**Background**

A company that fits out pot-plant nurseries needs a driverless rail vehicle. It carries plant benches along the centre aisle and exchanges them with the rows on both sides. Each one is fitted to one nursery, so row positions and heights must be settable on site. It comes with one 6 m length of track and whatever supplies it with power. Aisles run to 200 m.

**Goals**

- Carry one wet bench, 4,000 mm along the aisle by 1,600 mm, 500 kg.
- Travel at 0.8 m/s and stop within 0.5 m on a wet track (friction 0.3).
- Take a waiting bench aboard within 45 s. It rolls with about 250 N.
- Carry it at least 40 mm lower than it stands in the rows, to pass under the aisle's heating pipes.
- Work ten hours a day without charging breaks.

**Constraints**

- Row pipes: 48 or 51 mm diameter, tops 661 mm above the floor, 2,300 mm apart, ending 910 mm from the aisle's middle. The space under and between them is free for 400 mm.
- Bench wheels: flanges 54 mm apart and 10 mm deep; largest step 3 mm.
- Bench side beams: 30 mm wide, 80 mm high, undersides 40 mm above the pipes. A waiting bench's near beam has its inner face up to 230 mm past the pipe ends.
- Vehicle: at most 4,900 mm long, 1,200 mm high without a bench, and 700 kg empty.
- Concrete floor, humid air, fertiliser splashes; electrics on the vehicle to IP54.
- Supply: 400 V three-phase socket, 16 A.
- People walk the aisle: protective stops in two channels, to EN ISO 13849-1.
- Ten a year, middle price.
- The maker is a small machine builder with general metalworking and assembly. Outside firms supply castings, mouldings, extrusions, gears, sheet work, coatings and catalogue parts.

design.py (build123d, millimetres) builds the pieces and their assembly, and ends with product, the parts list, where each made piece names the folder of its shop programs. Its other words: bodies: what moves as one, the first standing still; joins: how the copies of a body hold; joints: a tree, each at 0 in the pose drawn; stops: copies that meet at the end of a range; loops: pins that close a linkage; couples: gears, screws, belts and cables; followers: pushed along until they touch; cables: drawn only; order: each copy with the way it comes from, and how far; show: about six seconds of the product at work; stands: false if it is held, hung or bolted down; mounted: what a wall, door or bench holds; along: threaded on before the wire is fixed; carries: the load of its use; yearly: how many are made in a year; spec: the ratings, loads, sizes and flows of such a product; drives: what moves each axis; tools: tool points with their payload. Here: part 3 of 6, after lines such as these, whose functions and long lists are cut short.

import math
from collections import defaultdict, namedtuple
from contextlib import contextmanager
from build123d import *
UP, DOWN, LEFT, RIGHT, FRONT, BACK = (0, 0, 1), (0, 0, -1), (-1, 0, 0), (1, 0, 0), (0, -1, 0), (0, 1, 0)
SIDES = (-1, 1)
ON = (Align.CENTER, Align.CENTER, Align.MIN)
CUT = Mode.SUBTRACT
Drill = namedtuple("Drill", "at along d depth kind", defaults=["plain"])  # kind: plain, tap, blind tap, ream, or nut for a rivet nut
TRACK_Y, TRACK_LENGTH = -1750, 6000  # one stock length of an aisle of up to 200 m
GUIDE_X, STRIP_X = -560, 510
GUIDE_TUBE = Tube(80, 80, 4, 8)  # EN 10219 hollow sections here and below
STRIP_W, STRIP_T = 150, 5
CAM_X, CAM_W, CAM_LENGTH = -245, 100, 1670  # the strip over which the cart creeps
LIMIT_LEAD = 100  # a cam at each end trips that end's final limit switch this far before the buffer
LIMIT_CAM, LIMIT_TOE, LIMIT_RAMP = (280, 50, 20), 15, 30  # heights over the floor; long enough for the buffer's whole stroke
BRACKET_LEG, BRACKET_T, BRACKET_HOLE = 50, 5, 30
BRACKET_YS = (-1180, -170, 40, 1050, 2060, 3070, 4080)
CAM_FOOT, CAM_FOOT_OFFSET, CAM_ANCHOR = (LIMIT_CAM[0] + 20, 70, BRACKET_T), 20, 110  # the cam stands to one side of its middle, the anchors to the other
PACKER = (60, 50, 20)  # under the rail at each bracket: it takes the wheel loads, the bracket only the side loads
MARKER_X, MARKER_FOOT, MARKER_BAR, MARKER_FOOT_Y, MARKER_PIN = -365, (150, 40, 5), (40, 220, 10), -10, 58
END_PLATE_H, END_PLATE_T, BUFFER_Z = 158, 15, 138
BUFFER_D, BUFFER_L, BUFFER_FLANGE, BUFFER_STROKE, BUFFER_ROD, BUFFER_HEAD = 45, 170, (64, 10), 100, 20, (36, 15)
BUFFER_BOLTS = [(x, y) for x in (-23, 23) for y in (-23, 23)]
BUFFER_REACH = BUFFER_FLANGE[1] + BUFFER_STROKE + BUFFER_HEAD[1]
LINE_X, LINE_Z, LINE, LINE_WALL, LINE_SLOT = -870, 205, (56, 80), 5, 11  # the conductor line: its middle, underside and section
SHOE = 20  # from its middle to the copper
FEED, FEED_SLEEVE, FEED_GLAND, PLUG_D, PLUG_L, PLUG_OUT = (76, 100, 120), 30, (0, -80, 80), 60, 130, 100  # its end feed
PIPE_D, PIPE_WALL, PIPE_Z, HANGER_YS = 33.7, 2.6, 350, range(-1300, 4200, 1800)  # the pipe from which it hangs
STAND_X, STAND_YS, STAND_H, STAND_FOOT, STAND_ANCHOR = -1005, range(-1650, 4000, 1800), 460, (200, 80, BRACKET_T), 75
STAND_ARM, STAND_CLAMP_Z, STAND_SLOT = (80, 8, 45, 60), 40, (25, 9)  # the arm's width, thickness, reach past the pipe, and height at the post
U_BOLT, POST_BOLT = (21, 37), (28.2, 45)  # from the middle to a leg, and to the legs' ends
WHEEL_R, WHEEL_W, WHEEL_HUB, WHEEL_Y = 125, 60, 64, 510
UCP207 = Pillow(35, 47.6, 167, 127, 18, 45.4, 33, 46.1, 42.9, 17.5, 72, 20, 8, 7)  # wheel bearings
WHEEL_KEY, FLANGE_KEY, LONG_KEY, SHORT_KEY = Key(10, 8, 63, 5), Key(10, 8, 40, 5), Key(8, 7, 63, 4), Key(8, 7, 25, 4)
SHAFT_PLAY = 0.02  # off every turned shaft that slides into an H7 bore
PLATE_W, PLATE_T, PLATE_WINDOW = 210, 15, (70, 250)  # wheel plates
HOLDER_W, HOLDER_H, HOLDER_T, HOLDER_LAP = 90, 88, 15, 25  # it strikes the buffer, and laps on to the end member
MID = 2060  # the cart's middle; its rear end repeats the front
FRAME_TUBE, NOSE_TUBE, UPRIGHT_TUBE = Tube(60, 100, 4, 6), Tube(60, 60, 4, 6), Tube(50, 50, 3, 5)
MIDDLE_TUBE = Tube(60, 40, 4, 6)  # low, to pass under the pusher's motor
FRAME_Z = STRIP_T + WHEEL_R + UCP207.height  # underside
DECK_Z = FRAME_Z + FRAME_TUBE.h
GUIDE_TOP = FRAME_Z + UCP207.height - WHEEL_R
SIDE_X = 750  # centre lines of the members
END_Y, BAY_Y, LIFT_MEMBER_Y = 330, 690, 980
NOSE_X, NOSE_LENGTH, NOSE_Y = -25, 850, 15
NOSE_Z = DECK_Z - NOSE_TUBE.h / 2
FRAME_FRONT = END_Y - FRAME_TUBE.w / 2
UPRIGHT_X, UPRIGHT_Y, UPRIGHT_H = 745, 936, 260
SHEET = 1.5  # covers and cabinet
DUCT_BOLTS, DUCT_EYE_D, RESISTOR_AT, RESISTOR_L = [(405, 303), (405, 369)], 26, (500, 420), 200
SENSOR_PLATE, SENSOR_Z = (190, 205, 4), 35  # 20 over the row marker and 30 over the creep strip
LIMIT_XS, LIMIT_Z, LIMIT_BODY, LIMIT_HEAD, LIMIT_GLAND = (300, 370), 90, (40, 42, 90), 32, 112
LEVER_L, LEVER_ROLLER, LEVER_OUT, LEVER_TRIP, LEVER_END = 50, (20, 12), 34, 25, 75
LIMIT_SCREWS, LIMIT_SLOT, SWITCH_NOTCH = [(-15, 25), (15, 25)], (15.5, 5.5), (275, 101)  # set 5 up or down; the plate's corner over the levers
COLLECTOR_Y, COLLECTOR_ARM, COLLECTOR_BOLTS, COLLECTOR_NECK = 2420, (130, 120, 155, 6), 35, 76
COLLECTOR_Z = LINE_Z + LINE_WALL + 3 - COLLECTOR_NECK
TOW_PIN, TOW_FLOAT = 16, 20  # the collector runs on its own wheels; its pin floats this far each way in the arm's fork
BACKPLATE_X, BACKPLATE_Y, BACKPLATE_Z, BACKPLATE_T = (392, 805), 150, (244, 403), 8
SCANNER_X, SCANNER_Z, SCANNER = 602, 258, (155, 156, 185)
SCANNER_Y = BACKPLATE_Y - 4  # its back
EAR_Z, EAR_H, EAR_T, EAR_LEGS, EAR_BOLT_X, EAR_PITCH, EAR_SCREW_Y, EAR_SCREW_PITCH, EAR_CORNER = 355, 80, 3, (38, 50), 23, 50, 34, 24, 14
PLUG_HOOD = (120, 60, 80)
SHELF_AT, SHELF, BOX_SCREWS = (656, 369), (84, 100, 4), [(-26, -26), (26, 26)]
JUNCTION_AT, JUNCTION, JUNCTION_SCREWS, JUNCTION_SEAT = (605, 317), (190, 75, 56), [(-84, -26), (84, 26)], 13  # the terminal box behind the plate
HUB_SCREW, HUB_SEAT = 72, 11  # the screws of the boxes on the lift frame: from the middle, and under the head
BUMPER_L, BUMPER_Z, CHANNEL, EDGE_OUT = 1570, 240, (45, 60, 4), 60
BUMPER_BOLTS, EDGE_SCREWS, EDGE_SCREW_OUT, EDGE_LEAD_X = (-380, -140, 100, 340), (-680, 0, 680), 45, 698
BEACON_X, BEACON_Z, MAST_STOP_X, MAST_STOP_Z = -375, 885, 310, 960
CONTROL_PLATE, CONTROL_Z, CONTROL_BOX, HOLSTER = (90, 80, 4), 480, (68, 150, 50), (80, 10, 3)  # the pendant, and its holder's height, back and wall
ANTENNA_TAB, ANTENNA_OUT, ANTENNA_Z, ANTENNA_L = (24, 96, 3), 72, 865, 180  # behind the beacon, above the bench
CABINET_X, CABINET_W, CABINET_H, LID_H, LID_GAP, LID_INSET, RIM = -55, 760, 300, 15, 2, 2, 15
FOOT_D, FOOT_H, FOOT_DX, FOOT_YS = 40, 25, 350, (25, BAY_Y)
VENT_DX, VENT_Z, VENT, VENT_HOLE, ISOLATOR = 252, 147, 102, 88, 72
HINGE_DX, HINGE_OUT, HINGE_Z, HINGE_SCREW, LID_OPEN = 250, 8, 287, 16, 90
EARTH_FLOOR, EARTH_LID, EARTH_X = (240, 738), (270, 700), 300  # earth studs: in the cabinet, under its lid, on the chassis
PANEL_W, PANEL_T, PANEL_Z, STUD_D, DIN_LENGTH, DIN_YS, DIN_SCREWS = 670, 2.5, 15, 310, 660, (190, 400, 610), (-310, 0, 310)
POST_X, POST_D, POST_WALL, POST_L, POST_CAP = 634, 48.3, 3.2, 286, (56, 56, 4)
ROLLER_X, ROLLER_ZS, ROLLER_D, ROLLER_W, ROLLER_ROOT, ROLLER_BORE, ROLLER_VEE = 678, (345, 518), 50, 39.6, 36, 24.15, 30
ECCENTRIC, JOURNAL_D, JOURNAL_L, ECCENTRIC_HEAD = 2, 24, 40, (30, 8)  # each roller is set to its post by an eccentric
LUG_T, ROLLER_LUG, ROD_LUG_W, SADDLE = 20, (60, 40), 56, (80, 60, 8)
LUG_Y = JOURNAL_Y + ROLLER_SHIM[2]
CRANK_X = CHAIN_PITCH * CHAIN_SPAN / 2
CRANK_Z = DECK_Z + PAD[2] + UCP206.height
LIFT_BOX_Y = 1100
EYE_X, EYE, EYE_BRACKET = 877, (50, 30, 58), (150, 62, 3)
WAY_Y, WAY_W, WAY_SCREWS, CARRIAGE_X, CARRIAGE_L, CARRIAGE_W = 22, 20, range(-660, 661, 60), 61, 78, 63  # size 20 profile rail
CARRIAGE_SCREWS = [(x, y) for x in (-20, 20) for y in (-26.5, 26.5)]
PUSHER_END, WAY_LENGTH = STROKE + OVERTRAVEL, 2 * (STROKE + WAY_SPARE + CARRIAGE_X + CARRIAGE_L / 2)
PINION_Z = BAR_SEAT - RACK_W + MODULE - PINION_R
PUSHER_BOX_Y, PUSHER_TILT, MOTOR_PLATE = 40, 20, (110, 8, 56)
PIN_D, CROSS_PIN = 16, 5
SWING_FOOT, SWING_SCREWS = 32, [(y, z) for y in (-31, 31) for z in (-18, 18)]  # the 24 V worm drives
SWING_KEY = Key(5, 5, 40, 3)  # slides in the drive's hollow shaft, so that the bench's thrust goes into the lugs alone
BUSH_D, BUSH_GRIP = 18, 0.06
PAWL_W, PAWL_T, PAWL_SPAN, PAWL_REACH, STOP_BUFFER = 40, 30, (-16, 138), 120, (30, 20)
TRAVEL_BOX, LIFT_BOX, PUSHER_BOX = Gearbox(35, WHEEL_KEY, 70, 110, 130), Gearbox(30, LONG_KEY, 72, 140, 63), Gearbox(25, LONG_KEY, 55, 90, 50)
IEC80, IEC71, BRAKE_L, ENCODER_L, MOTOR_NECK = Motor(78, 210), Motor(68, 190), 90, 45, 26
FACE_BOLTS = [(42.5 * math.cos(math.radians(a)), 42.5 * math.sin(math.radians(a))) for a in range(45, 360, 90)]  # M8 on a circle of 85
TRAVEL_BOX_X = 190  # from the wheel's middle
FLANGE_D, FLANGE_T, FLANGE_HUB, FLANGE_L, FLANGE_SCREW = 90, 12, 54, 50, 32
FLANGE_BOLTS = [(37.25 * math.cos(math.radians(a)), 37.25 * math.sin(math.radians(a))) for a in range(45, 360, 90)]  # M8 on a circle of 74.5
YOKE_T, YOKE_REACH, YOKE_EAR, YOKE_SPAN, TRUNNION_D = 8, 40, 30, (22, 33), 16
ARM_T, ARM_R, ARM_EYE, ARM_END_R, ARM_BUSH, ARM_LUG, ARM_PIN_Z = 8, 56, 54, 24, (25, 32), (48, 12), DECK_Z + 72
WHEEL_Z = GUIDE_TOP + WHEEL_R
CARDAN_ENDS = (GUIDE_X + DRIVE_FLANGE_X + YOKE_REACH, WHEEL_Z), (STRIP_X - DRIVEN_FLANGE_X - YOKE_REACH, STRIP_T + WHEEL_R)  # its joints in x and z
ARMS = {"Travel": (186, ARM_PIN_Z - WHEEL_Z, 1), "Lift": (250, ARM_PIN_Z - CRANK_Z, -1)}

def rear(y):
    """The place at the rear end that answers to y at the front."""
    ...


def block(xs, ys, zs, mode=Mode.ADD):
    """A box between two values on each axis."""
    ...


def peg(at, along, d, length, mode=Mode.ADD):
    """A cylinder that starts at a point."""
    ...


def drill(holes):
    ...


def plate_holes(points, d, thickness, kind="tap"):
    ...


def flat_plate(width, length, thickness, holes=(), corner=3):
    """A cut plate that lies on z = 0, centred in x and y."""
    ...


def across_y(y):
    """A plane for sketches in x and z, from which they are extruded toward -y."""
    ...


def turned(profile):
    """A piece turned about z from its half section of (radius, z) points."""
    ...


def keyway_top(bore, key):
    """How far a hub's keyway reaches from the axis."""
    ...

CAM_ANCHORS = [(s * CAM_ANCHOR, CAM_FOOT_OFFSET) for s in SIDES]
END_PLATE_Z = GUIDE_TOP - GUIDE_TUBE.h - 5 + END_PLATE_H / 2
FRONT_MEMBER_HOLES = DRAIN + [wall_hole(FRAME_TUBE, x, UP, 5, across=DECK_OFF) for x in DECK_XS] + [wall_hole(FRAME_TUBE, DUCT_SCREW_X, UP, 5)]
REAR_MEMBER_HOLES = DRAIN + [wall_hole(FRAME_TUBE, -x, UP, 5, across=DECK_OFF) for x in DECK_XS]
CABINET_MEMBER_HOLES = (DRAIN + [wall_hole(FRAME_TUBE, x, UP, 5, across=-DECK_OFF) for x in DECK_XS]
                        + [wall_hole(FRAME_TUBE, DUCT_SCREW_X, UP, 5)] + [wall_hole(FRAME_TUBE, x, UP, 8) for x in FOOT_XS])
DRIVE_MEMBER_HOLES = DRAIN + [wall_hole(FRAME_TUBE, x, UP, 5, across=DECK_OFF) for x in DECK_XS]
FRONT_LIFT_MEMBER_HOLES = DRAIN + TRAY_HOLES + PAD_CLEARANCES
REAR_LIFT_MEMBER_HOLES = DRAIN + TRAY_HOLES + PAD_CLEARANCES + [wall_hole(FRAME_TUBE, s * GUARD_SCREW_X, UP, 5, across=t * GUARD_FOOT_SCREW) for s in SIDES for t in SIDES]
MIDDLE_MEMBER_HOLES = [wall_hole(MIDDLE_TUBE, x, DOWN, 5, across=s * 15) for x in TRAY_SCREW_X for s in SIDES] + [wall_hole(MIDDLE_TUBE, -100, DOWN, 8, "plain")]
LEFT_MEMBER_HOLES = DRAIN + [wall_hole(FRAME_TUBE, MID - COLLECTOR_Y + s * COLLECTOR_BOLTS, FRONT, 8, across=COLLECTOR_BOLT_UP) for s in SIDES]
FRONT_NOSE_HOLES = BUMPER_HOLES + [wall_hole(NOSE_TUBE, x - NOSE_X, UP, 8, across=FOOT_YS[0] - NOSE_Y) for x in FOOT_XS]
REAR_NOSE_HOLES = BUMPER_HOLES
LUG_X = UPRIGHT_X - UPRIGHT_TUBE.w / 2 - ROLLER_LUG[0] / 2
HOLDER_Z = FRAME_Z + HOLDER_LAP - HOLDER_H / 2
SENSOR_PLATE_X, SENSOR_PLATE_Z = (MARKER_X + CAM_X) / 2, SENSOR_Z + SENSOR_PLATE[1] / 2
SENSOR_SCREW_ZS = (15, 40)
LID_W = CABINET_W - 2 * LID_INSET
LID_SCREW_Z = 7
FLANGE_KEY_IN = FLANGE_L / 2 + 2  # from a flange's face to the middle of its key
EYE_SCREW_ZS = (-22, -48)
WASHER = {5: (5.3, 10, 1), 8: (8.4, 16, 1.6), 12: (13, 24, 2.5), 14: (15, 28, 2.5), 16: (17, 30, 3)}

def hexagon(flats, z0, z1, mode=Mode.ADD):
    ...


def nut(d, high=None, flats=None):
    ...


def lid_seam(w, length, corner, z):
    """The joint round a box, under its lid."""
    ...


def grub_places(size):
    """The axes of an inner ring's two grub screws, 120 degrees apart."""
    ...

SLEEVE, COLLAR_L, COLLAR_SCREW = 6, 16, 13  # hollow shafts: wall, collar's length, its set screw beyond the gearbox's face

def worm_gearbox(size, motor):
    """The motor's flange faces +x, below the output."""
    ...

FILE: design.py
def make_pusher_gearbox():
    return worm_gearbox(PUSHER_BOX, IEC71)


def hollow_shaft(size):
    """Along y, with the output wheel, the keyway on top and a collar at +y."""
    w, r = size.width / 2 + 4, size.bore / 2
    with BuildPart() as shaft:
        peg((0, -w, 0), BACK, size.bore + 2 * SLEEVE, 2 * w)
        peg((0, -15, 0), BACK, size.bore + 36, 30)
        peg((0, w, 0), BACK, size.bore + 24, COLLAR_L)
        peg((0, -w, 0), BACK, size.bore, 2 * w + COLLAR_L, CUT)
        block((-size.key.w / 2, size.key.w / 2), (-w, w + COLLAR_L), (0, keyway_top(size.bore, size.key)), CUT)
        peg((0, size.width / 2 + COLLAR_SCREW, 0), LEFT, 8, r + 13, CUT)
    return shaft.part


def make_travel_hollow_shaft():
    return hollow_shaft(TRAVEL_BOX)


def make_lift_hollow_shaft():
    return hollow_shaft(LIFT_BOX)


def make_pusher_hollow_shaft():
    return hollow_shaft(PUSHER_BOX)


TERMINAL_OUT, TERMINAL_END = 25, 150  # the terminal box's gland: beyond the fins, and along the motor


def induction_motor(size):
    """Along z from its flange, with the terminal box toward +x."""
    r = size.radius
    with BuildPart() as motor:
        peg((0, 0, 0), UP, 2 * r - 16, size.length)
        with Locations((0, 0, 20)):
            with PolarLocations(r - 6, 20):
                Box(11, 3, size.length - 20, align=ON)
        block((r - 12, r + 45), (-45, 45), (35, TERMINAL_END - 22))
        peg((r + TERMINAL_OUT, 0, TERMINAL_END), DOWN, 24, 22)
    return motor.part


def motor_brake(size):
    """Spring brake and fan under their cowl."""
    with BuildPart() as cowl:
        peg((0, 0, size.length), UP, 2 * size.radius, BRAKE_L)
        fillet(cowl.edges().sort_by(Axis.Z)[-1], 14)
        with Locations((0, 0, size.length + BRAKE_L)):
            with PolarLocations(size.radius - 26, 12):
                Box(16, 8, 6, mode=CUT)  # air inlet
        block((-5, 5), (size.radius - 5, size.radius + 22), (size.length + 15, size.length + 25))  # hand release
    return cowl.part


def make_travel_motor():
    return induction_motor(IEC80)


def make_travel_brake():
    return motor_brake(IEC80)


def make_lift_motor():
    return induction_motor(IEC71)


def make_lift_brake():
    return motor_brake(IEC71)


def make_pusher_motor():
    return induction_motor(IEC71)


def make_pusher_brake():
    return motor_brake(IEC71)


def make_encoder():
    return turned([(0, 0), (29, 0), (29, ENCODER_L - 16), (27, ENCODER_L - 14), (7, ENCODER_L - 14), (7, ENCODER_L), (0, ENCODER_L)])


SWING_LEAD = (140, 0, -25)


def make_swing_drive():
    """A 24 V worm gearmotor: hollow shaft along y, foot toward -x, motor toward +x."""
    with BuildPart() as drive:
        peg((0, -22, 0), BACK, 56, 44)
        block((-SWING_FOOT, 0), (-22, 22), (-22, 22))
        block((-SWING_FOOT, 6 - SWING_FOOT), (-40, 40), (-24, 24))
        peg((-20, 0, SWING_LEAD[2]), RIGHT, 26, 55)
        peg((34, 0, SWING_LEAD[2]), RIGHT, 42, 94)
        peg(SWING_LEAD, LEFT, 12, 12)
        peg((0, -22, 0), BACK, 26.1, 44, CUT)
        peg((0, -8.1, 0), BACK, 40.2, 16.2, CUT)
        for y, z in SWING_SCREWS:
            peg((-SWING_FOOT, y, z), RIGHT, 5.5, 6, CUT)
    return drive.part


def make_swing_output():
    with BuildPart() as shaft:
        peg((0, -36, 0), BACK, 26, 72)
        peg((0, -8, 0), BACK, 40, 16)
        peg((0, -36, 0), BACK, PIN_D + SHAFT_PLAY, 72, CUT)  # H8
        block((-SWING_KEY.w / 2, SWING_KEY.w / 2), (-36, 36), (0, keyway_top(PIN_D, SWING_KEY)), CUT)  # D10, right through
    return shaft.part


def make_flanged_bush():
    bore, seat = (PIN_D + BUSH_GRIP) / 2, (BUSH_D + BUSH_GRIP) / 2
    return turned([(bore, 1), (12, 1), (12, 0), (seat, 0), (seat, -11), (bore, -11)])


def make_profile_rail():
    """Size 20: its seat lies on z = 0."""
    w = WAY_W / 2
    half = [(w, 0), (w, 7), (7.3, 9.5), (7.3, 12), (w, 14.5), (w, 17.5)]
    with BuildPart() as rail:
        with BuildSketch(Plane.YZ):
            Polygon(*half, *[(-y, z) for y, z in reversed(half)], align=None)
        extrude(amount=WAY_LENGTH / 2, both=True)
        with Locations(*[(x, 0, 17.5) for x in WAY_SCREWS]):
            CounterBoreHole(3, 4.75, 8.5)
    return rail.part


def make_carriage():
    half = [(10.05, 4.6), (10.05, 7), (7.35, 9.55), (7.35, 11.95), (10.05, 14.45), (10.05, 17.6)]
    with BuildPart() as carriage:
        block((-CARRIAGE_L / 2, CARRIAGE_L / 2), (-21, 21), (4.6, 29))
        block((-25.25, 25.25), (-CARRIAGE_W / 2, CARRIAGE_W / 2), (20, 30))
        with BuildSketch(Plane.YZ):
            Polygon(*half, *[(-y, z) for y, z in reversed(half)], align=None)
        extrude(amount=CARRIAGE_L, both=True, mode=CUT)
        drill([Drill((x, y, 30), DOWN, 6, 10) for x, y in CARRIAGE_SCREWS])
    return carriage.part


def make_rubber_mount():
    r = FOOT_D / 2
    return turned([(0, -18), (4, -18), (4, 0), (r, 0), (r, FOOT_H), (4, FOOT_H), (4, FOOT_H + 18), (0, FOOT_H + 18)])


def make_stop_buffer():
    r, high = STOP_BUFFER[0] / 2, STOP_BUFFER[1]
    return turned([(0, -20), (4, -20), (4, 0), (r, 0), (r, high - 2), (r - 2, high), (0, high)])


PISTON_D, PISTON_ZS = 32, (-40, -28)


def make_end_buffer():
    """The flange lies on z = 0, the cylinder below it."""
    w, t = BUFFER_FLANGE
    with BuildPart() as buffer:
        add(flat_plate(w, w, t, plate_holes(BUFFER_BOLTS, 9, t, "plain"), 6))
        peg((0, 0, 0), DOWN, BUFFER_D, BUFFER_L)
        chamfer(buffer.edges().sort_by(Axis.Z)[0], 2)
        peg((0, 0, t), DOWN, BUFFER_ROD + 0.1, t - PISTON_ZS[1], CUT)
        peg((0, 0, PISTON_ZS[1]), DOWN, PISTON_D + 0.1, BUFFER_STROKE + 20, CUT)
    return buffer.part


def make_buffer_ram():
    (low, high), piston, rod, head, neck = PISTON_ZS, PISTON_D / 2, BUFFER_ROD / 2, BUFFER_HEAD[0] / 2, BUFFER_REACH - BUFFER_HEAD[1]
    return turned([(0, low), (piston, low), (piston, high), (rod, high), (rod, neck), (head, neck), (head, BUFFER_REACH - 2), (head - 2, BUFFER_REACH), (0, BUFFER_REACH)])


# ================================================================ bought: sensors, lamps, switchgear
SCANNER_WAIST, SCANNER_BROW, SCANNER_SLAB = 73, 10, 42


def make_scanner():
    """Upside down: z = 0 is its top. The origin is the middle of that end's rear edge; it looks to -y."""
    w, deep, high = SCANNER
    with BuildPart() as scanner:
        with BuildSketch():
            Rectangle(w, deep, align=(Align.CENTER, Align.MAX))
        extrude(amount=high)
        fillet(scanner.edges().filter_by(Axis.Z), 6)
        with BuildSketch(Plane.YZ):
            with Locations((-SCANNER_SLAB, SCANNER_WAIST)):
                RectangleRounded(2 * deep, high - SCANNER_WAIST - SCANNER_BROW, 8, align=(Align.MAX, Align.MIN))
        extrude(amount=w, both=True, mode=CUT)  # the 180 degree opening
        block((-26, 26), (-deep, 3 - deep), (2, 25), CUT)  # status lamps
        for s in SIDES:
            for t in SIDES:
                peg((s * w / 2, BACKPLATE_Y - EAR_SCREW_Y - SCANNER_Y, EAR_Z - SCANNER_Z + t * EAR_SCREW_PITCH / 2), (-s, 0, 0), 8, 15, CUT)
    return scanner.part

def make_scanner_window():
    top = SCANNER[2] - SCANNER_BROW
    with BuildPart() as window:
        with Locations((0, -SCANNER[1] / 2 + 1, 0)):
            add(turned([(0, SCANNER_WAIST), (73, SCANNER_WAIST), (73, SCANNER_WAIST + 14), (62, SCANNER_WAIST + 16), (73, top - 10), (74, top), (0, top)]))
        split(bisect_by=Plane.XZ.offset(SCANNER_SLAB + 8))
        with Locations((0, -SCANNER[1] / 2 + 1, SCANNER_WAIST + 14)):
            with PolarLocations(68.5, 4, start_angle=202.5, angular_range=180):
                Cylinder(3, 4, align=ON)  # heads of the screws that hold the window
    return window.part


def make_scanner_display():
    with BuildPart() as display:
        block((-25, 25), (1 - SCANNER[1], 3 - SCANNER[1]), (3, 24))
    return display.part


def make_scanner_plug_hood():
    w, deep, high = PLUG_HOOD
    with BuildPart() as hood:
        block((-w / 2, w / 2), (-SCANNER_Y, deep - SCANNER_Y), (-high, 0))
        fillet(hood.edges().group_by(Axis.Z)[0], 5)
        peg((0, deep - SCANNER_Y, 16 - high), BACK, 14, 8)  # gland
    return hood.part


def make_contact_edge():
    """A hollow rubber profile with the switching strip inside; its foot sits in the channel."""
    w, h, wall = CHANNEL
    with BuildPart() as edge:
        with BuildSketch(Plane.YZ):
            with Locations((0, h)):
                Rectangle(w - 2 * wall, 32, align=(Align.CENTER, Align.MAX))
                Rectangle(w - 2, EDGE_OUT - w / 2 + 1, align=(Align.CENTER, Align.MIN))
            with Locations((0, h + EDGE_OUT - w / 2 + 1)):
                Circle(w / 2 - 1)
        extrude(amount=BUMPER_L / 2, both=True)
        with BuildSketch(Plane.YZ):
            with Locations((0, h + EDGE_OUT / 2)):
                SlotOverall(EDGE_OUT - 10, w - 12, rotation=90)
        extrude(amount=BUMPER_L / 2 - 4, both=True, mode=CUT)
        for s in SIDES:
            block((s * BUMPER_L / 2, s * (BUMPER_L / 2 - 4)), (wall - w / 2, w / 2 - wall), (wall, h))  # end caps
        for x in EDGE_SCREWS:
            peg((x, w / 2, EDGE_SCREW_OUT), FRONT, 10, w, CUT)
    return edge.part


BOX_GLAND, BEACON_GLAND = 48, 64


def make_button_box():
    with BuildPart() as box:
        with BuildSketch():
            RectangleRounded(68, 68, 5)
        extrude(amount=53)
        lid_seam(68, 68, 5, 30)
        peg((-BOX_GLAND, 0, 18), RIGHT, 16, 15)  # gland
        drill([Drill((x, y, 0), UP, 4, 10) for x, y in BOX_SCREWS])
    return box.part


def make_stop_button():
    return turned([(0, 53), (14.5, 53), (14.5, 64), (10, 64), (10, 72), (20, 73), (20, 86), (16, 90), (0, 92)])


CONTROL_GLAND, CONTROL_YS = (0, -20, 15), {"mode": 45, "jog": 85, "reset": 125}


def make_control_box():
    """The pendant. It stands on y = 0, with its gland below; its back lies on z = 0."""
    w, length, high = CONTROL_BOX
    with BuildPart() as box:
        with BuildSketch():
            RectangleRounded(w, length, 5, align=(Align.CENTER, Align.MIN))
        extrude(amount=high)
        peg(CONTROL_GLAND, BACK, 16, -CONTROL_GLAND[1])
    return box.part


def make_reset_button():
    with BuildPart() as button:
        with Locations((0, CONTROL_YS["reset"], CONTROL_BOX[2])):
            add(turned([(0, 0), (14.5, 0), (14.5, 9), (11.5, 9), (11.5, 12), (0, 12.5)]))
    return button.part


def rotary_switch(y, grip, out):
    z = CONTROL_BOX[2]
    with BuildPart() as switch:
        peg((0, y, z), UP, 29, 14)
        block((-grip / 2, grip / 2), (y - 10, y + 10), (z, z + out))
    return switch.part


def make_jog_switch():
    """Springs back to its middle from either way."""
    return rotary_switch(CONTROL_YS["jog"], 8, 26)


def make_mode_switch():
    """With its key."""
    return rotary_switch(CONTROL_YS["mode"], 3, 36)


def make_enabling_switch():
    w, length, high = CONTROL_BOX
    with BuildPart() as switch:
        block((w / 2, w / 2 + 9), (length - 62, length - 12), (high / 2 - 10, high / 2 + 10))
        fillet(switch.edges().group_by(Axis.X)[-1], 3)
    return switch.part


def make_pendant_stop():
    """Stands on z = 0."""
    return turned([(0, 0), (14.5, 0), (14.5, 6), (10, 6), (10, 10), (16, 11), (16, 19), (13, 22), (0, 23)])


PENDANT_SEAT = Pos(0, HOLSTER[2] - HOLSTER[0] / 2, HOLSTER[1])


def make_pendant_holder():
    """A pocket that is open at the top, and slit for the cord and the switches. Its back lies centred on z = 0."""
    (high, back, wall), w, front = HOLSTER, CONTROL_BOX[0] / 2 + 0.3, HOLSTER[1] + CONTROL_BOX[2] + 0.6
    with BuildPart() as holder:
        block((-w - wall, w + wall), (-high / 2, high / 2), (0, front + wall))
        fillet(holder.edges().filter_by(Axis.Y).group_by(Axis.Z)[-1], wall)
        block((-w, w), (wall - high / 2, high / 2), (back, front), CUT)
        block((-18, 18), (-high / 2, high / 2), (back, front + wall), CUT)
        drill([Drill((x, y, 0), UP, 4, back) for x, y in BOX_SCREWS])
    return holder.part


def make_antenna():
    """Its foot lies on z = 0; the threaded socket for the coaxial lead is below."""
    return turned([(0, -24), (4.5, -24), (4.5, -12), (6, -12), (6, 0), (10, 0), (10, 14), (6, 22), (4, ANTENNA_L - 3), (2, ANTENNA_L), (0, ANTENNA_L)])


def make_antenna_nut():
    return nut(12, 4, 17)


def make_beacon_base():
    with BuildPart() as base:
        add(turned([(0, 0), (57, 0), (57, 6), (53, 8), (53, 38), (0, 38)]))
        peg((-BEACON_GLAND, 0, 18), RIGHT, 16, 16)  # gland
        drill([Drill((x, y, 0), UP, 4, 10) for x, y in BOX_SCREWS])
    return base.part


def make_beacon_dome():
    with BuildPart() as dome:
        with Locations((0, 0, 38)):
            Cone(53, 48, 155, align=ON)
        fillet(dome.edges().sort_by(Axis.Z)[-1], 32)
    return dome.part


def make_photocell():
    """Its back lies on x = 0, its top 5 under z = 0; it looks to +x."""
    deep, wide, high = EYE
    with BuildPart() as eye:
        block((0, deep), (-wide / 2, wide / 2), (-5 - high, -5))
        fillet(eye.edges().filter_by(Axis.Y), 3)
        peg((deep / 2, 0, -5 - high), DOWN, 12, 12)  # M12 plug
        for z in EYE_SCREW_ZS:
            peg((deep, 0, z), LEFT, 18, 1.5, CUT)
            peg((0, 0, z), RIGHT, 4, 11, CUT)
    return eye.part


def make_inductive_sensor():
    """Its back lies on y = 0, its active face on z = 0."""
    with BuildPart() as sensor:
        block((-20, 20), (-40, 0), (0, 55))
        fillet(sensor.edges().filter_by(Axis.Z), 3)
        peg((0, -20, 55), UP, 12, 12)  # M12 plug
        for z in SENSOR_SCREW_ZS:
            peg((0, 0, z), FRONT, 4, 10, CUT)
    return sensor.part


def make_limit_switch():
    """EN 50041, head down. The lever's shaft lies along x through the origin; the back is toward -y."""
    (w, deep, high), head = LIMIT_BODY, LIMIT_HEAD / 2
    with BuildPart() as switch:
        block((-w / 2, w / 2), (-deep / 2, deep / 2), (head, high))
        Box(w, LIMIT_HEAD, LIMIT_HEAD)
        fillet(switch.edges().filter_by(Axis.Z), 2)
        peg((0, 0, LIMIT_GLAND), DOWN, 22, LIMIT_GLAND - high)  # gland
        peg((0, 0, 0), RIGHT, 8.1, w / 2, CUT)
        peg((-5.1, 0, 0), RIGHT, 16.2, 10.2, CUT)
        drill([Drill((x, -deep / 2, z), BACK, 5, 10) for x, z in LIMIT_SCREWS])
    return switch.part


def make_limit_lever():
    """Its spring holds it straight down."""
    (d, wide), hub = LEVER_ROLLER, LIMIT_BODY[0] / 2 + 1
    face = LEVER_OUT - wide / 2
    with BuildPart() as lever:
        peg((-5, 0, 0), RIGHT, 16, 10)
        peg((0, 0, 0), RIGHT, 8, hub)
        peg((hub, 0, 0), RIGHT, 18, face - hub)
        block((face - 4, face), (-5, 5), (-LEVER_L - 4, 0))
        peg((face, 0, -LEVER_L), RIGHT, d, wide)
    return lever.part


BENCH_SENSOR_ZS = (-48, -36, 22)  # from the underside of its tab: the plug's end, the barrel's, the lens


def make_bench_sensor():
    """An M18 barrel with its lower nut; it looks up."""
    plug, low, lens = BENCH_SENSOR_ZS
    with BuildPart() as sensor:
        add(turned([(0, plug), (6, plug), (6, low), (9, low), (9, lens), (7.5, lens), (7.5, lens - 0.5), (0, lens - 0.5)]))
        hexagon(24, -4, 0)
    return sensor.part


def make_sensor_nut():
    return nut(18, 4, 24)


HUB_PORTS, MOTOR_PORTS, HUB_PORT_TOP, HUB_END = range(-56, 57, 16), (-48, -16, 16, 48), 32, 96


def socket_box(ports, d):
    """Sockets on top, and the plug of the multicore cable at +x."""
    with BuildPart() as box:
        with BuildSketch():
            RectangleRounded(164, 30, 5)
        extrude(amount=20)
        for x in ports:
            peg((x, 0, 20), UP, d, HUB_PORT_TOP - 20)
        peg((HUB_END, 0, 10), LEFT, 16, 15)
        for s in SIDES:
            with Locations((s * HUB_SCREW, 0, 20)):
                CounterBoreHole(2.75, 5, 20 - HUB_SEAT)
    return box.part


def make_distribution_box():
    return socket_box(HUB_PORTS, 10)


def make_power_box():
    return socket_box(MOTOR_PORTS, 18)


JUNCTION_GLANDS = {name: (x, -JUNCTION[1] / 2 - 22, JUNCTION[2] / 2) for name, x in zip(("button", "edge", "scanner", "pendant", "mast button", "beacon"), range(-70, 71, 28))}
JUNCTION_INLET = (JUNCTION[0] / 2 + 25, 0, JUNCTION[2] / 2)


def make_junction_box():
    """Its back lies on z = 0. The leads come in from -y, the multicore cable from +x; spare glands are plugged."""
    w, h, deep = JUNCTION
    with BuildPart() as box:
        with BuildSketch():
            RectangleRounded(w, h, 5)
        extrude(amount=deep)
        lid_seam(w, h, 5, deep - 12)
        for gland in JUNCTION_GLANDS.values():
            peg(gland, BACK, 19, -gland[1] - h / 2)
        peg(JUNCTION_INLET, LEFT, 24, JUNCTION_INLET[0] - w / 2)
        with Locations(*[(x, y, deep) for x, y in JUNCTION_SCREWS]):
            CounterBoreHole(2.75, 5, deep - JUNCTION_SEAT)
        with Locations((0, 0, deep)):
            with GridLocations(w - 50, h - 16, 2, 2):
                Cylinder(3.5, 1.5, align=ON)  # the lid's screws
    return box.part


def make_collector():
    """A trolley with four doubled, sprung carbon shoes, over its terminal box and tow pin."""
    lip = LINE_Z + LINE_WALL - COLLECTOR_Z
    with BuildPart() as collector:
        block((-28, 28), (-60, 60), (0, 50))
        fillet(collector.edges().filter_by(Axis.Z), 6)
        peg((0, -60, 30), FRONT, 24, 20)
        peg((0, 0, 0), DOWN, TOW_PIN, 2 * TOW_FLOAT + COLLECTOR_ARM[3])
        block((-3.5, 3.5), (-45, 45), (50, COLLECTOR_NECK))
        block((-13, 13), (-90, 90), (COLLECTOR_NECK, 126))
        for s in SIDES:
            for z in (86, 108):
                block((-SHOE, SHOE), (s * 27, s * 63), (z, z + 8))
            peg((0, s * 75, lip - LINE_WALL), UP, LINE_SLOT - 0.4, COLLECTOR_NECK - lip + LINE_WALL)  # guide roller in the slot
            peg((-4, s * 68, lip + LINE[1] - 2 * LINE_WALL - 20.2), RIGHT, 40, 8)  # wheel under the roof, against tipping
            for t in SIDES:
                peg((t * 13, s * 77, lip + 11), (t, 0, 0), 22, 6)  # wheel on the lip
    return collector.part


def make_brake_resistor():
    """Its back lies on x = 0."""
    with BuildPart() as resistor:
        block((-20, 0), (-RESISTOR_L / 2, RESISTOR_L / 2), (-30, 30))
        for z in (-20, -10, 10, 20):
            block((-20, -17), (-RESISTOR_L / 2, RESISTOR_L / 2), (z - 2, z + 2), CUT)
        drill([Drill((0, s * (RESISTOR_L / 2 - 20), 0), LEFT, 4, 10) for s in SIDES])
    return resistor.part


def make_vent():
    """Louvre and frame for the filter mat; snaps into the wall, whose outer face is z = 0."""
    neck = VENT_HOLE / 2 - 0.1
    with BuildPart() as vent:
        with BuildSketch():
            RectangleRounded(VENT, VENT, 3)
        extrude(amount=6)
        chamfer(vent.edges().group_by(Axis.Z)[-1], 2)
        block((-neck, neck), (-neck, neck), (-16, 0))
        block((2 - neck, neck - 2), (2 - neck, neck - 2), (-16, 2), CUT)
        with BuildSketch(Plane.XZ):
            Polygon((neck - 1, -SHEET), (neck + 0.6, -SHEET), (neck - 1, -12), align=None)
            mirror(about=Plane.YZ)
        extrude(amount=10, both=True)  # barbs
        with Locations((0, 0, 4)):
            with GridLocations(0, 9.4, 1, 9):
                Box(82, 4, 8, rotation=(-25, 0, 0), mode=CUT)
    return vent.part


def make_vent_filter():
    inside = VENT_HOLE / 2 - 2.1
    with BuildPart() as mat:
        block((-inside, inside), (-inside, inside), (-14, -2))
    return mat.part


def make_cabinet_fan():
    with BuildPart() as fan:
        block((-42, 42), (-42, 42), (-41, -16))
        peg((0, 0, -16), DOWN, 77, 25, CUT)
        peg((0, 0, -18), DOWN, 32, 21)
        with Locations((0, 0, -28)):
            with PolarLocations(27, 7):
                Box(26, 18, 1.5, rotation=(35, 0, 0))
    return fan.part


def make_isolator_plate():
    """The wall's outer face is z = 0; the barrel goes through a 22 mm panel hole."""
    with BuildPart() as plate:
        with BuildSketch():
            RectangleRounded(ISOLATOR, ISOLATOR, 5)
        extrude(amount=8)
        peg((0, 0, 0), DOWN, 22, 12)
        peg((0, 0, 8), DOWN, 10.1, 20, CUT)
    return plate.part


def make_isolator_knob():
    with BuildPart() as knob:
        peg((0, 0, 8.1), UP, 62, 14)
        block((-31, 31), (-7, 7), (20, 36))
        peg((0, 0, 8.1), UP, 62, 28, Mode.INTERSECT)
        peg((0, 0, 8.1), DOWN, 10, 20.2)
        peg((0, 0, -12.1), DOWN, 14, 2)
    return knob.part


ISOLATOR_BACK = 72


def make_isolator_switch():
    with BuildPart() as switch:
        block((-27, 27), (-32, 32), (-ISOLATOR_BACK, -SHEET))
        peg((0, 0, 0), DOWN, 22, 16, CUT)
        for x in (-17, 0, 17):
            for y in (-22, 22):
                peg((x, y, -ISOLATOR_BACK), UP, 7, 6, CUT)  # terminals
    return switch.part


GLAND_OUT = 27


def make_gland():
    with BuildPart() as gland:
        hexagon(24, 0, 6.5)
        peg((0, 0, -9), UP, 20, 9 + GLAND_OUT)
        fillet(gland.edges().sort_by(Axis.Z)[-1], 3)
        hexagon(24, 10, 21)
        Cylinder(6, 80, mode=CUT)
    return gland.part


def make_gland_nut():
    return nut(20, 6, 26)


def make_fixed_hinge_leaf():
    """The pin lies along x through the origin, the cabinet's wall at y = -HINGE_OUT."""
    with BuildPart() as leaf:
        block((-26, 26), (-HINGE_OUT, 4 - HINGE_OUT), (-36, -7))
        for s in SIDES:
            peg((s * 12.2, 0, 0), (s, 0, 0), 12, 13.8)
            block((s * 12.2, s * 26), (2 - HINGE_OUT, 2), (-10, 0))
            peg((s * HINGE_SCREW, -HINGE_OUT, -28), BACK, 5.5, 4, CUT)
        peg((-13, 0, 0), RIGHT, 6, 26)
    return leaf.part


HINGE_SCREW_UP = CABINET_H - LID_H + LID_SCREW_Z - 0.5 - HINGE_Z


def make_lid_hinge_leaf():
    skirt = -HINGE_OUT - LID_INSET
    with BuildPart() as leaf:
        peg((-12, 0, 0), RIGHT, 12, 24)
        block((-12, 12), (skirt, 0), (0, 11))
        with Locations(Rot(LID_OPEN, 0, 0)):
            block((-12, 12), (4 - HINGE_OUT, 2), (-18, 0))  # lands on the fixed leaf when the lid stands upright
        peg((-12, 0, 0), RIGHT, 6.1, 24, CUT)
        drill([Drill((s * 6, skirt, HINGE_SCREW_UP), BACK, 4, 7) for s in SIDES])
    return leaf.part


LOCK_DEEP = LID_H + LID_GAP + SHEET  # from the lid's top to the rim's underside


def make_lock_barrel():
    return turned([(8.1, 3), (12, 3), (14, 0), (11, 0), (11, 0.1 - LOCK_DEEP), (6.05, 0.1 - LOCK_DEEP), (6.05, 0), (8.1, 0)])


def make_lock_plug():
    with BuildPart() as plug:
        peg((0, 0, 0.05), UP, 16, 2.5)
        peg((0, 0, 0.05), DOWN, 12, LOCK_DEEP + 0.05)
        block((-4, 4), (-4, 4), (-LOCK_DEEP - 2.8, -LOCK_DEEP))
        block((-6, 6), (-1, 1), (1, 3), CUT)
        peg((0, 0, -LOCK_DEEP - 3), UP, 5, 11, CUT)
    return plug.part


TONGUE_W, TONGUE_L, TONGUE_T, TONGUE_WING = 20, 37, 3, (8, 3.5)  # wing: its width, and how far its edge drops


def make_lock_tongue():
    """A wing on each side runs in under the rim while the lid still stands on its seal, and draws it down."""
    w, (wing, drop) = TONGUE_W / 2, TONGUE_WING
    top = [(-w - wing, -drop), (-w, 0), (w, 0), (w + wing, -drop)]
    with BuildPart() as tongue:
        with BuildSketch(Plane.XY.offset(-LOCK_DEEP)):
            with Locations((0, -5)):
                RectangleRounded(TONGUE_W, 32, 4)
            Rectangle(8.1, 8.1, mode=CUT)
        extrude(amount=-TONGUE_T)
        with BuildSketch(across_y(-15)):
            with Locations((0, -LOCK_DEEP)):
                Polygon(*[(x, z - TONGUE_T) for x, z in top], *reversed(top), align=None)
        extrude(amount=TONGUE_L - 15)
    return tongue.part


def make_lock_nut():
    return nut(22, 5, 27)


def make_lid_seal():
    with BuildPart() as seal:
        with BuildSketch():
            RectangleRounded(LID_W - 8, LID_W - 8, 4)
            RectangleRounded(LID_W - 26, LID_W - 26, 2, mode=CUT)
        extrude(amount=LID_H + LID_GAP - SHEET)
    return seal.part


def make_din_rail():
    """EN 60715, 35 x 7.5; its top lies on z = 0."""
    half = [(12.5, -6.5), (12.5, 0), (17.5, 0), (17.5, -1), (13.5, -1), (13.5, -7.5)]
    with BuildPart() as rail:
        with BuildSketch(Plane.YZ):
            Polygon(*reversed(half), *[(-y, z) for y, z in half], align=None)
        extrude(amount=DIN_LENGTH / 2, both=True)
        drill([Drill((x, 0, -7.5), UP, 5.5, 1) for x in DIN_SCREWS])
    return rail.part


# name: width along the rail, length across it, height, terminals a side
DEVICES = {"Breaker": (54, 86, 72, 3), "Contactor": (45, 78, 90, 4), "Power supply": (70, 124, 120, 4), "Fuse block": (45, 90, 80, 5), "Safety relay": (23, 100, 115, 3),
           "Cabinet heater": (60, 70, 90, 2), "Inverter": (72, 170, 140, 6), "Controller": (170, 100, 75, 16), "Radio": (45, 100, 90, 2),
           "Safety controller": (68, 100, 115, 9), "Reversing relay": (23, 90, 100, 3), "Terminal strip": (130, 56, 47, 20), "Speed monitor": (45, 100, 115, 6),
           "Double terminal strip": (280, 56, 62, 54)}
LOWER_DECK = (84, 30)  # the double strip's second row of terminals: length across the rail, height


def din_device(name):
    """A unit that clips on the rail, with a row of screw terminals on each shoulder."""
    w, length, high, poles = DEVICES[name]
    with BuildPart() as device:
        block((-w / 2, w / 2), (-length / 2, length / 2), (-3.5, high - 10))
        block((-w / 2, w / 2), (14 - length / 2, length / 2 - 14), (0, high))
        block((-w, w), (-17.55, 17.55), (-1.05, 0), CUT)
        block((-w, w), (-17, 17), (-4, -1), CUT)
        with Locations((0, 0, high - 10)):
            with GridLocations(w / poles, length - 14, poles, 2):
                Box(4, 6, 6, mode=CUT)
    return device.part


def make_double_terminal_strip():
    (w, _, _, poles), (length, high) = DEVICES["Double terminal strip"], LOWER_DECK
    with BuildPart() as strip:
        add(din_device("Double terminal strip"))
        block((-w / 2, w / 2), (-length / 2, length / 2), (0, high))
        with Locations((0, 0, high)):
            with GridLocations(w / poles, length - 14, poles, 2):
                Box(4, 6, 6, mode=CUT)
    return strip.part


# ================================================================ assembly, in the order in which it is put together
PLACES, BODIES, JOINS, MOUNTED, STEPS, FRAMES = defaultdict(list), {"track": []}, [], [], [[]], [Location()]
HALF_TURN = Pos(0, 2 * MID, 0) * Rot(0, 0, 180)
ENDS = (Location(), HALF_TURN)


def at(point, z=UP, x=None):
    """A place whose z axis, and x axis if given, point those ways."""
    return Plane(point, x_dir=x, z_dir=z).location


def world(way):
    place = FRAMES[-1]
    return [round(v, 6) for v in (place * Pos(way)).position - place.position]


def point(place, local=(0, 0, 0)):
    return tuple(round(v, 3) for v in (place * Pos(local)).position)


@contextmanager
def inside(place):
    """What is put in here is placed from this frame."""
    FRAMES.append(FRAMES[-1] * place)
    yield
    FRAMES.pop()


@contextmanager
def group(name, way=UP, travel=700, **how):
    """What is put in here is built on the bench, and then fitted as one."""
    STEPS.append([])
    yield
    steps = STEPS.pop()
    STEPS[-1] += [{"group": name, "steps": steps}, {"put": ["@" + name], **(how or {"from": world(way), "travel": travel})}]


def put(piece, place, body="cart", way=UP, travel=80, unit=False, then=None, far=400, aside=None, **how):
    """Places one copy, and gives its name. It comes from way, and before that from then; unit: together with the copy before it;
    aside: what is moved off its place meanwhile. Other words name its joins."""
    PLACES[piece].append(FRAMES[-1] * place)
    copy = f"{piece}-{len(PLACES[piece])}"
    BODIES.setdefault(body, []).append(copy)
    if unit:
        STEPS[-1][-1]["put"].append(copy)
    elif "in_place" in how:
        STEPS[-1].append({"put": [copy], "in_place": how.pop("in_place")})
    elif then:
        STEPS[-1].append({"put": [copy], "path": [[travel * v for v in world(way)], [far * v for v in world(then)]]})
    else:
        STEPS[-1].append({"put": [copy], "from": world(way), "travel": travel})
    if aside:
        STEPS[-1][-1]["aside"] = aside
    for kind, others in how.items():
        JOINS.extend([copy, other, kind] for other in ([others] if isinstance(others, str) else others))
    return copy


def fasten(piece, points, way, body="cart", travel=None, **how):
    """Screws, nuts or washers that go on from one side; way is where their heads face."""
    length = int(piece.partition("x")[2]) if "x" in piece.split()[-1] else 15
    return [put(piece, at(p, way), body, way, travel or length + 8, k > 0, **how) for k, p in enumerate(points)]


STRIKER = FRAME_FRONT - HOLDER_T
RUN = [TRACK_Y + BUFFER_REACH - STRIKER, TRACK_Y + TRACK_LENGTH - BUFFER_REACH - rear(STRIKER)]  # from buffer to buffer
BUFFERS = {-1: "front buffer", 1: "rear buffer"}
SENSOR_Y, REAR_SENSOR_Y = LIFT_MEMBER_Y + FRAME_TUBE.w / 2, rear(BAY_Y) + FRAME_TUBE.w / 2
FLOOR_SENSORS = {"row sensor": (MARKER_X, SENSOR_Y), "cam sensor": (CAM_X, SENSOR_Y), "rear cam sensor": (-CAM_X, REAR_SENSOR_Y)}  # x, and y of the plate behind it
LIMITS = {name: (x, REAR_SENSOR_Y + SENSOR_PLATE[2] + LIMIT_BODY[1] / 2, LIMIT_Z) for name, x in zip(("front limit", "rear limit"), LIMIT_XS)}  # their levers' shafts


def lay_row_marker():
    with inside(Pos(MARKER_X, 0, 0)):
        with group("row marker"):
            MOUNTED.append(put("Marker foot", Pos(0, MARKER_FOOT_Y, 0), "track"))
            put("Marker bar", Pos(0, 0, MARKER_FOOT[2]), "track", weld=MOUNTED[-1])
        MOUNTED.extend(fasten("Floor pin", [(s * MARKER_PIN, MARKER_FOOT_Y, 0) for s in SIDES], UP, "track"))


def lay_limit_cams():
    """Each lies in the lane of its own switch's roller, with its anchors between the lanes."""
    trip, ramp, half = math.radians(LEVER_TRIP), math.radians(LIMIT_RAMP), LIMIT_CAM[2] / 2
    climb = LIMIT_Z - LEVER_L * math.cos(trip) - LEVER_ROLLER[0] / 2 / math.cos(ramp) - LIMIT_TOE
    lead = LIMIT_LEAD + climb / math.tan(ramp) + LEVER_L * math.sin(trip)
    for s, end, (name, (x, y, _)) in zip(SIDES, RUN, LIMITS.items()):
        with inside(at((x + LEVER_OUT, y + end - s * round(lead), 0), x=(0, s, 0))):
            middle = Pos(LIMIT_CAM[0] / 2, CAM_FOOT_OFFSET, 0)
            with group(name + " cam"):
                MOUNTED.append(put("Cam foot", middle, "track"))
                put("Limit cam", at((0, half, 0), FRONT, RIGHT), "track", weld=MOUNTED[-1])
            MOUNTED.extend(fasten("Floor anchor", [point(middle, (*hole, 0)) for hole in CAM_ANCHORS], UP, "track"))


def build_track():
    middle = TRACK_Y + TRACK_LENGTH / 2
    with group("guide rail"):
        rail = put("Guide rail", at((GUIDE_X, middle, GUIDE_TOP - GUIDE_TUBE.h / 2), x=BACK), "track")
        for y in BRACKET_YS:
            put("Rail bracket", at((GUIDE_X + GUIDE_TUBE.w / 2, y, 0), x=FRONT), "track", RIGHT, weld=rail)
            put("Rail packer", Pos(GUIDE_X, y, GUIDE_TOP - GUIDE_TUBE.h - PACKER[2]), "track", DOWN, weld=rail)
        ends = [(at((GUIDE_X, middle + s * TRACK_LENGTH / 2, END_PLATE_Z), (0, s, 0), (-s, 0, 0)), s) for s in SIDES]
        for place, s in ends:
            put("End plate", place, "track", (0, s, 0), weld=rail)
    for place, s in ends:
        with inside(at(point(place, (0, BUFFER_Z - END_PLATE_Z, 0)), (0, -s, 0), RIGHT)):
            put("End buffer", Location(), "track", travel=BUFFER_L + 10)
            put("Buffer ram", Location(), BUFFERS[s], unit=True)
            fasten("Bolt M8x20", [(x, y, BUFFER_FLANGE[1]) for x, y in BUFFER_BOLTS], UP, "track")
    MOUNTED.extend(fasten("Floor anchor", [(GUIDE_X + GUIDE_TUBE.w / 2 + BRACKET_HOLE, y, 0) for y in BRACKET_YS], UP, "track"))
    MOUNTED.append(rail)
    MOUNTED.append(put("Running strip", at((STRIP_X, middle, 0), x=BACK), "track"))
    for s in SIDES:
        MOUNTED.append(put("Creep strip", at((-s * CAM_X, middle + s * (TRACK_LENGTH - CAM_LENGTH) / 2, 0), x=BACK), "track"))
    lay_row_marker()
    lay_limit_cams()


LINE_ENDS = [at((LINE_X, TRACK_Y + (1 + s) * TRACK_LENGTH / 2, LINE_Z + LINE[1] / 2), (0, s, 0), RIGHT) for s in SIDES]
PLUG_AT = (LINE_X - PLUG_OUT, TRACK_Y - FEED_GLAND[2], PLUG_D / 2)


def hang_conductor_line():
    middle, arm_z = TRACK_Y + TRACK_LENGTH / 2, PIPE_Z + PIPE_D / 2
    for k, y in enumerate(STAND_YS, 1):
        with inside(Pos(STAND_X, y, 0)):
            with group(f"stand {k}"):
                foot = put("Stand foot", Location(), "track")
                post = put("Stand post", Pos(0, 0, STAND_FOOT[2]), "track", weld=foot)
            MOUNTED.append(foot)
            put("Post plug", Pos(0, 0, STAND_H), "track", travel=20, press=post)
            put("Stand arm", Pos(0, 0, arm_z), "track", RIGHT)
            put("Post bolt", at((0, 0, arm_z + STAND_CLAMP_Z), RIGHT, BACK), "track", LEFT)
            fasten("Nylon nut M8", [(POST_D / 2 + STAND_ARM[1], s * POST_BOLT[0], arm_z + STAND_CLAMP_Z) for s in SIDES], RIGHT, "track")
    MOUNTED.extend(fasten("Floor anchor", [(STAND_X + s * STAND_ANCHOR, y, 0) for y in STAND_YS for s in SIDES], UP, "track"))
    with group("carrier pipe", DOWN, 100):
        pipe = put("Carrier pipe", at((LINE_X, TRACK_Y, PIPE_Z), BACK), "track")
        hangers = [put("Line hanger", at((LINE_X, y, LINE_Z), x=BACK), "track", FRONT, y - TRACK_Y + 50, clamp=pipe) for y in reversed(HANGER_YS)]
    for y in STAND_YS:
        put("U bolt", Pos(LINE_X, y, PIPE_Z), "track", DOWN, 70)
    for piece, z in (("Washer M8", 0), ("Nylon nut M8", WASHER[8][2])):
        fasten(piece, [(LINE_X + s * U_BOLT[0], y, arm_z + STAND_ARM[1] + z) for y in STAND_YS for s in SIDES], UP, "track")
    line = put("Conductor line", at((LINE_X, middle, LINE_Z), x=BACK), "track", FRONT, TRACK_LENGTH, clamp=hangers[1])  # it slides in the others as it expands
    put("Line feed", LINE_ENDS[0], "track", FRONT, clamp=line)
    put("Mains plug", at(PLUG_AT, LEFT), "track")
    for s in SIDES:
        put("Pipe plug", at((LINE_X, middle + s * TRACK_LENGTH / 2, PIPE_Z), (0, s, 0)), "track", (0, s, 0), 20, press=pipe)


AXLES = {"front": (WHEEL_Y, 0), "rear": (rear(WHEEL_Y), 180)}  # y, and how its plates are turned
UPRIGHTS = [(end, s) for end in ENDS for s in SIDES]


def weld_chassis():
    z = FRAME_Z + FRAME_TUBE.h / 2
    sides = [put("Left member", at((-SIDE_X, MID, z), x=FRONT))]
    inner = [put(name, Pos(0, y, z), weld=sides) for name, y in (("Cabinet member", BAY_Y), ("Front lift member", LIFT_MEMBER_Y),
                                                                  ("Rear lift member", rear(LIFT_MEMBER_Y)), ("Drive member", rear(BAY_Y)))]
    inner.append(put("Middle member", Pos(0, MID, FRAME_Z + MIDDLE_TUBE.h / 2), weld=sides))
    sides.append(put("Right member", at((SIDE_X, MID, z), x=BACK), way=RIGHT, weld=inner))
    for end, name, bay, lift_member, (y, turn) in zip(ENDS, ("Front", "Rear"), (inner[0], inner[3]), inner[1:3], AXLES.values()):
        with inside(end):
            member = put(name + " member", Pos(0, END_Y, z), way=FRONT, weld=sides)
            middle = (NOSE_Y + FRAME_FRONT) / 2
            arms = [put("Nose arm", at((NOSE_X + s * NOSE_LENGTH / 2, middle, NOSE_Z), (0, 0, s), BACK), way=FRONT, weld=member) for s in SIDES]
            nose = put(name + " nose", Pos(NOSE_X, NOSE_Y, NOSE_Z), way=FRONT, weld=arms)
            gusset = put("Gusset", at((SIDE_X, 0, 0), RIGHT, BACK), way=FRONT, weld=member)
            plate = put("Backplate", Location(), travel=200, weld=[gusset, arms[1]])
            put("Button shelf", Pos(SHELF_AT[0], BACKPLATE_Y + BACKPLATE_T + SHELF[1] / 2, SHELF_AT[1] - SHELF[2]), weld=plate)
            for s in SIDES:
                put("Pillow pad", Pos(s * CRANK_X, LIFT_MEMBER_Y, DECK_Z), weld=lift_member)
                upright = put("Upright", at((s * UPRIGHT_X, UPRIGHT_Y, DECK_Z + UPRIGHT_H / 2), BACK, UP), weld=sides[(s > 0) == (end is ENDS[0])])
                for lug_z in ROLLER_ZS:
                    put("Roller lug", at((s * LUG_X, LUG_Y + LUG_T * (s < 0), lug_z + ECCENTRIC), (0, s, 0), (s, 0, 0)), way=(-s, 0, 0), weld=upright)
        put("Strip plate", Pos(STRIP_X, y, FRAME_Z), way=DOWN, weld=[member, bay])
        with inside(Pos(GUIDE_X, y, 0) * Rot(0, 0, turn)):
            plate = put("Guide plate", Pos(0, 0, FRAME_Z - PLATE_T), way=DOWN, weld=[member, bay])
            put("Scraper holder", at((0, FRAME_FRONT - WHEEL_Y, HOLDER_Z), FRONT, RIGHT), way=FRONT, weld=[plate, member])
    put("Sensor plate", at((SENSOR_PLATE_X, SENSOR_Y + SENSOR_PLATE[2], SENSOR_PLATE_Z), FRONT, RIGHT), way=BACK, weld=inner[1])
    put("Switch plate", at((0, REAR_SENSOR_Y + SENSOR_PLATE[2], 0), FRONT, RIGHT), way=BACK, weld=inner[3])
    put("Weld stud", CHASSIS_EARTH, weld=inner[1])
    for (x, _), y, seat in zip(MASTS.values(), (END_Y, NOSE_Y), (member, nose)):
        put("Mast pad", HALF_TURN * Pos(x, y, DECK_Z), weld=seat)
    for name, place, size, member in (("Travel", TRAVEL_PLACE, TRAVEL_BOX, inner[3]), ("Lift", LIFT_PLACE, LIFT_BOX, inner[1])):
        side = ARMS[name][2]
        put("Arm lug", place * at(arm_pin(name, size, ARM_BUSH[1] / 2), (0, side, 0), (-side, 0, 0)), weld=member)


CHASSIS_HOLES = {"Left member": LEFT_MEMBER_HOLES, "Front member": FRONT_MEMBER_HOLES, "Rear member": REAR_MEMBER_HOLES, "Cabinet member": CABINET_MEMBER_HOLES,
                 "Drive member": DRIVE_MEMBER_HOLES, "Middle member": MIDDLE_MEMBER_HOLES, "Front lift member": FRONT_LIFT_MEMBER_HOLES,
                 "Rear lift member": REAR_LIFT_MEMBER_HOLES, "Front nose": FRONT_NOSE_HOLES, "Rear nose": REAR_NOSE_HOLES}


def set_rivet_nuts(members, body):
    for name, holes in members.items():
        for k, place in enumerate(PLACES[name], 1):
            with inside(place):
                last = None
                for hole in holes:
                    if hole.kind == "nut":
                        out = -Vector(hole.along)
                        put(f"Rivet nut M{hole.d}", at(hole.at, out), body, out, 25, hole.along == last, crimp=f"{name}-{k}")
                        last = hole.along


def fit_earth(stud, body="cart"):
    """A lead's ring on its own stud, whose seat is left bare."""
    seat = PANEL_Z - SHEET
    with inside(stud):
        put("Ring terminal", Pos(0, 0, seat), body, travel=25)
        fasten("Nylon nut M8", [(0, 0, seat + 1)], UP, body)


CHASSIS_EARTH = at((EARTH_X, LIFT_MEMBER_Y, DECK_Z), x=FRONT)

MASTS = {"Beacon mast": (-BEACON_X, BEACON_Z), "Button mast": (-MAST_STOP_X, MAST_STOP_Z)}  # x as seen from the rear, and top
TRAVEL_PLACE = at((GUIDE_X + TRAVEL_BOX_X, rear(WHEEL_Y), WHEEL_Z), x=FRONT)
LIFT_PLACE = Pos(-CRANK_X, LIFT_BOX_Y, CRANK_Z)
PUSHER_PLACE = Pos(0, MID + PUSHER_BOX_Y, PINION_Z)
TILTED = Rot(0, PUSHER_TILT, 0)
# where each motor stands on its gearbox, and its size
MOTORS = {"Travel": (at((0, TRAVEL_BOX.width / 2, TRAVEL_BOX.offset), BACK, UP), IEC80),
          "Lift": (at((LIFT_BOX.radius + MOTOR_NECK, 0, -LIFT_BOX.offset), RIGHT, BACK), IEC71),
          "Pusher": (TILTED * at((PUSHER_BOX.radius + MOTOR_NECK, 0, -PUSHER_BOX.offset), RIGHT, FRONT), IEC71)}


def fit_gearmotor(name, fixed, turning, way, travel, lean=Location()):
    """Slides a gearmotor on its keyed shaft; the frame is the gearbox's."""
    place, motor = MOTORS[name]
    put(name + " gearbox", lean, fixed, way, travel)
    for piece, spot in (("motor", place), ("brake", place), ("encoder", place * Pos(0, 0, motor.length + BRAKE_L))):
        put(f"{name} {piece}", spot, fixed, unit=True)
    put(name + " hollow shaft", Location(), turning, unit=True)


def lock_collar(size, turning):
    put("Set screw M8x12", at((-size.bore / 2 - 12, size.width / 2 + COLLAR_SCREW, 0), LEFT), turning, LEFT, 20)


def arm_pin(name, size, out):
    """A point on a torque arm's pin, so far from the arm's middle toward its lug; the frame is the gearbox's."""
    reach, rise, side = ARMS[name]
    return reach, side * out - (size.width + ARM_T) / 2, rise


def fit_torque_arm(name, size):
    with group(name.lower() + " torque arm", FRONT, 300):
        arm = put(name + " torque arm", at((0, -size.width / 2, 0), FRONT, RIGHT))
        put("Arm bush", at(arm_pin(name, size, 0), BACK), way=FRONT, travel=30, press=arm)
    fasten("Bolt M8x20", [(x, -size.width / 2 - ARM_T, z) for x, z in FACE_BOLTS], FRONT)


def pin_torque_arm(name, size, place):
    half, side = ARM_BUSH[1] / 2, ARMS[name][2]
    with inside(place):
        fasten("Bolt M12x65", [arm_pin(name, size, half + ARM_LUG[1])], (0, side, 0))
        fasten("Washer M12", [arm_pin(name, size, -half)], (0, -side, 0))
        fasten("Nylon nut M12", [arm_pin(name, size, -half - WASHER[12][2])], (0, -side, 0))


def fit_pillow(name, size, place, body, way, travel):
    """Slides a pillow block on its shaft; place lies on the shaft's axis."""
    foot = place * Pos(0, 0, -size.height)
    put(name + " bearing housing", foot, way=way, travel=travel)
    put(name + " bearing insert", foot, unit=True)
    put(name + " bearing ring", foot, body, unit=True)
    for axis in grub_places(size):
        with inside(foot * axis):
            put(f"Set screw M{size.grub}x{size.grub}", Pos(0, 0, (size.bore - SHAFT_PLAY) / 2 + size.grub), body, travel=(size.rim - size.bore) / 2 + 0.1, then=FRONT, far=12)


def bolt_pillows(points, way):
    fasten("Washer M14", points, way)
    fasten("Bolt M14x35", [Vector(p) + Vector(way) * WASHER[14][2] for p in points], way)


def fit_key(name, key, shaft_d, place, body):
    put(name + " key", place * Pos(0, 0, shaft_d / 2 - key.sunk), body, travel=20)


WHEELS = {f"{end} {side} wheel": (x, y, z) for end, (y, _) in AXLES.items() for side, x, z in (("left", GUIDE_X, WHEEL_Z), ("right", STRIP_X, STRIP_T + WHEEL_R))}
GUIDE_ROLLERS, LIFT_ROLLERS = {}, {}
AXLE_SHAFTS = {"rear left wheel": ("Drive shaft", RIGHT), "rear right wheel": ("Driven shaft", LEFT)}
CROSSES = {name: Vector(x, rear(WHEEL_Y), z) for name, (x, z) in zip(("left cross", "right cross"), CARDAN_ENDS)}
FLANGES = {body: at(cross - Vector(way) * YOKE_REACH, way, UP) for (body, (_, way)), cross in zip(AXLE_SHAFTS.items(), CROSSES.values())}


def fit_flange(body):
    fit_key("Flange", FLANGE_KEY, UCP207.bore, FLANGES[body] * at((0, 0, -FLANGE_KEY_IN), RIGHT, UP), body)
    with inside(FLANGES[body]):
        put("Shaft flange", Location(), body, travel=60)
        put("Set screw M8x12", at((0, UCP207.bore / 2 + 12, -FLANGE_SCREW), BACK), body, BACK, 20)


def fit_cardan():
    left, right = CROSSES.values()
    put("Cardan tube", at(left, right - left, Vector(BACK).cross(right - left)), "cardan tube", DOWN, 250)
    for (body, place), (name, cross) in zip(FLANGES.items(), CROSSES.items()):
        put("Cardan cross", at(cross, RIGHT, UP), name, unit=True)
        put("Cardan yoke", place, body, unit=True)
    for body, place in FLANGES.items():
        with inside(place):
            for s in SIDES:
                fasten("Bolt M8x20", [(x, y, YOKE_T) for x, y in FLANGE_BOLTS if s * y > 0], UP, body, then=(0, s, 0), far=40)
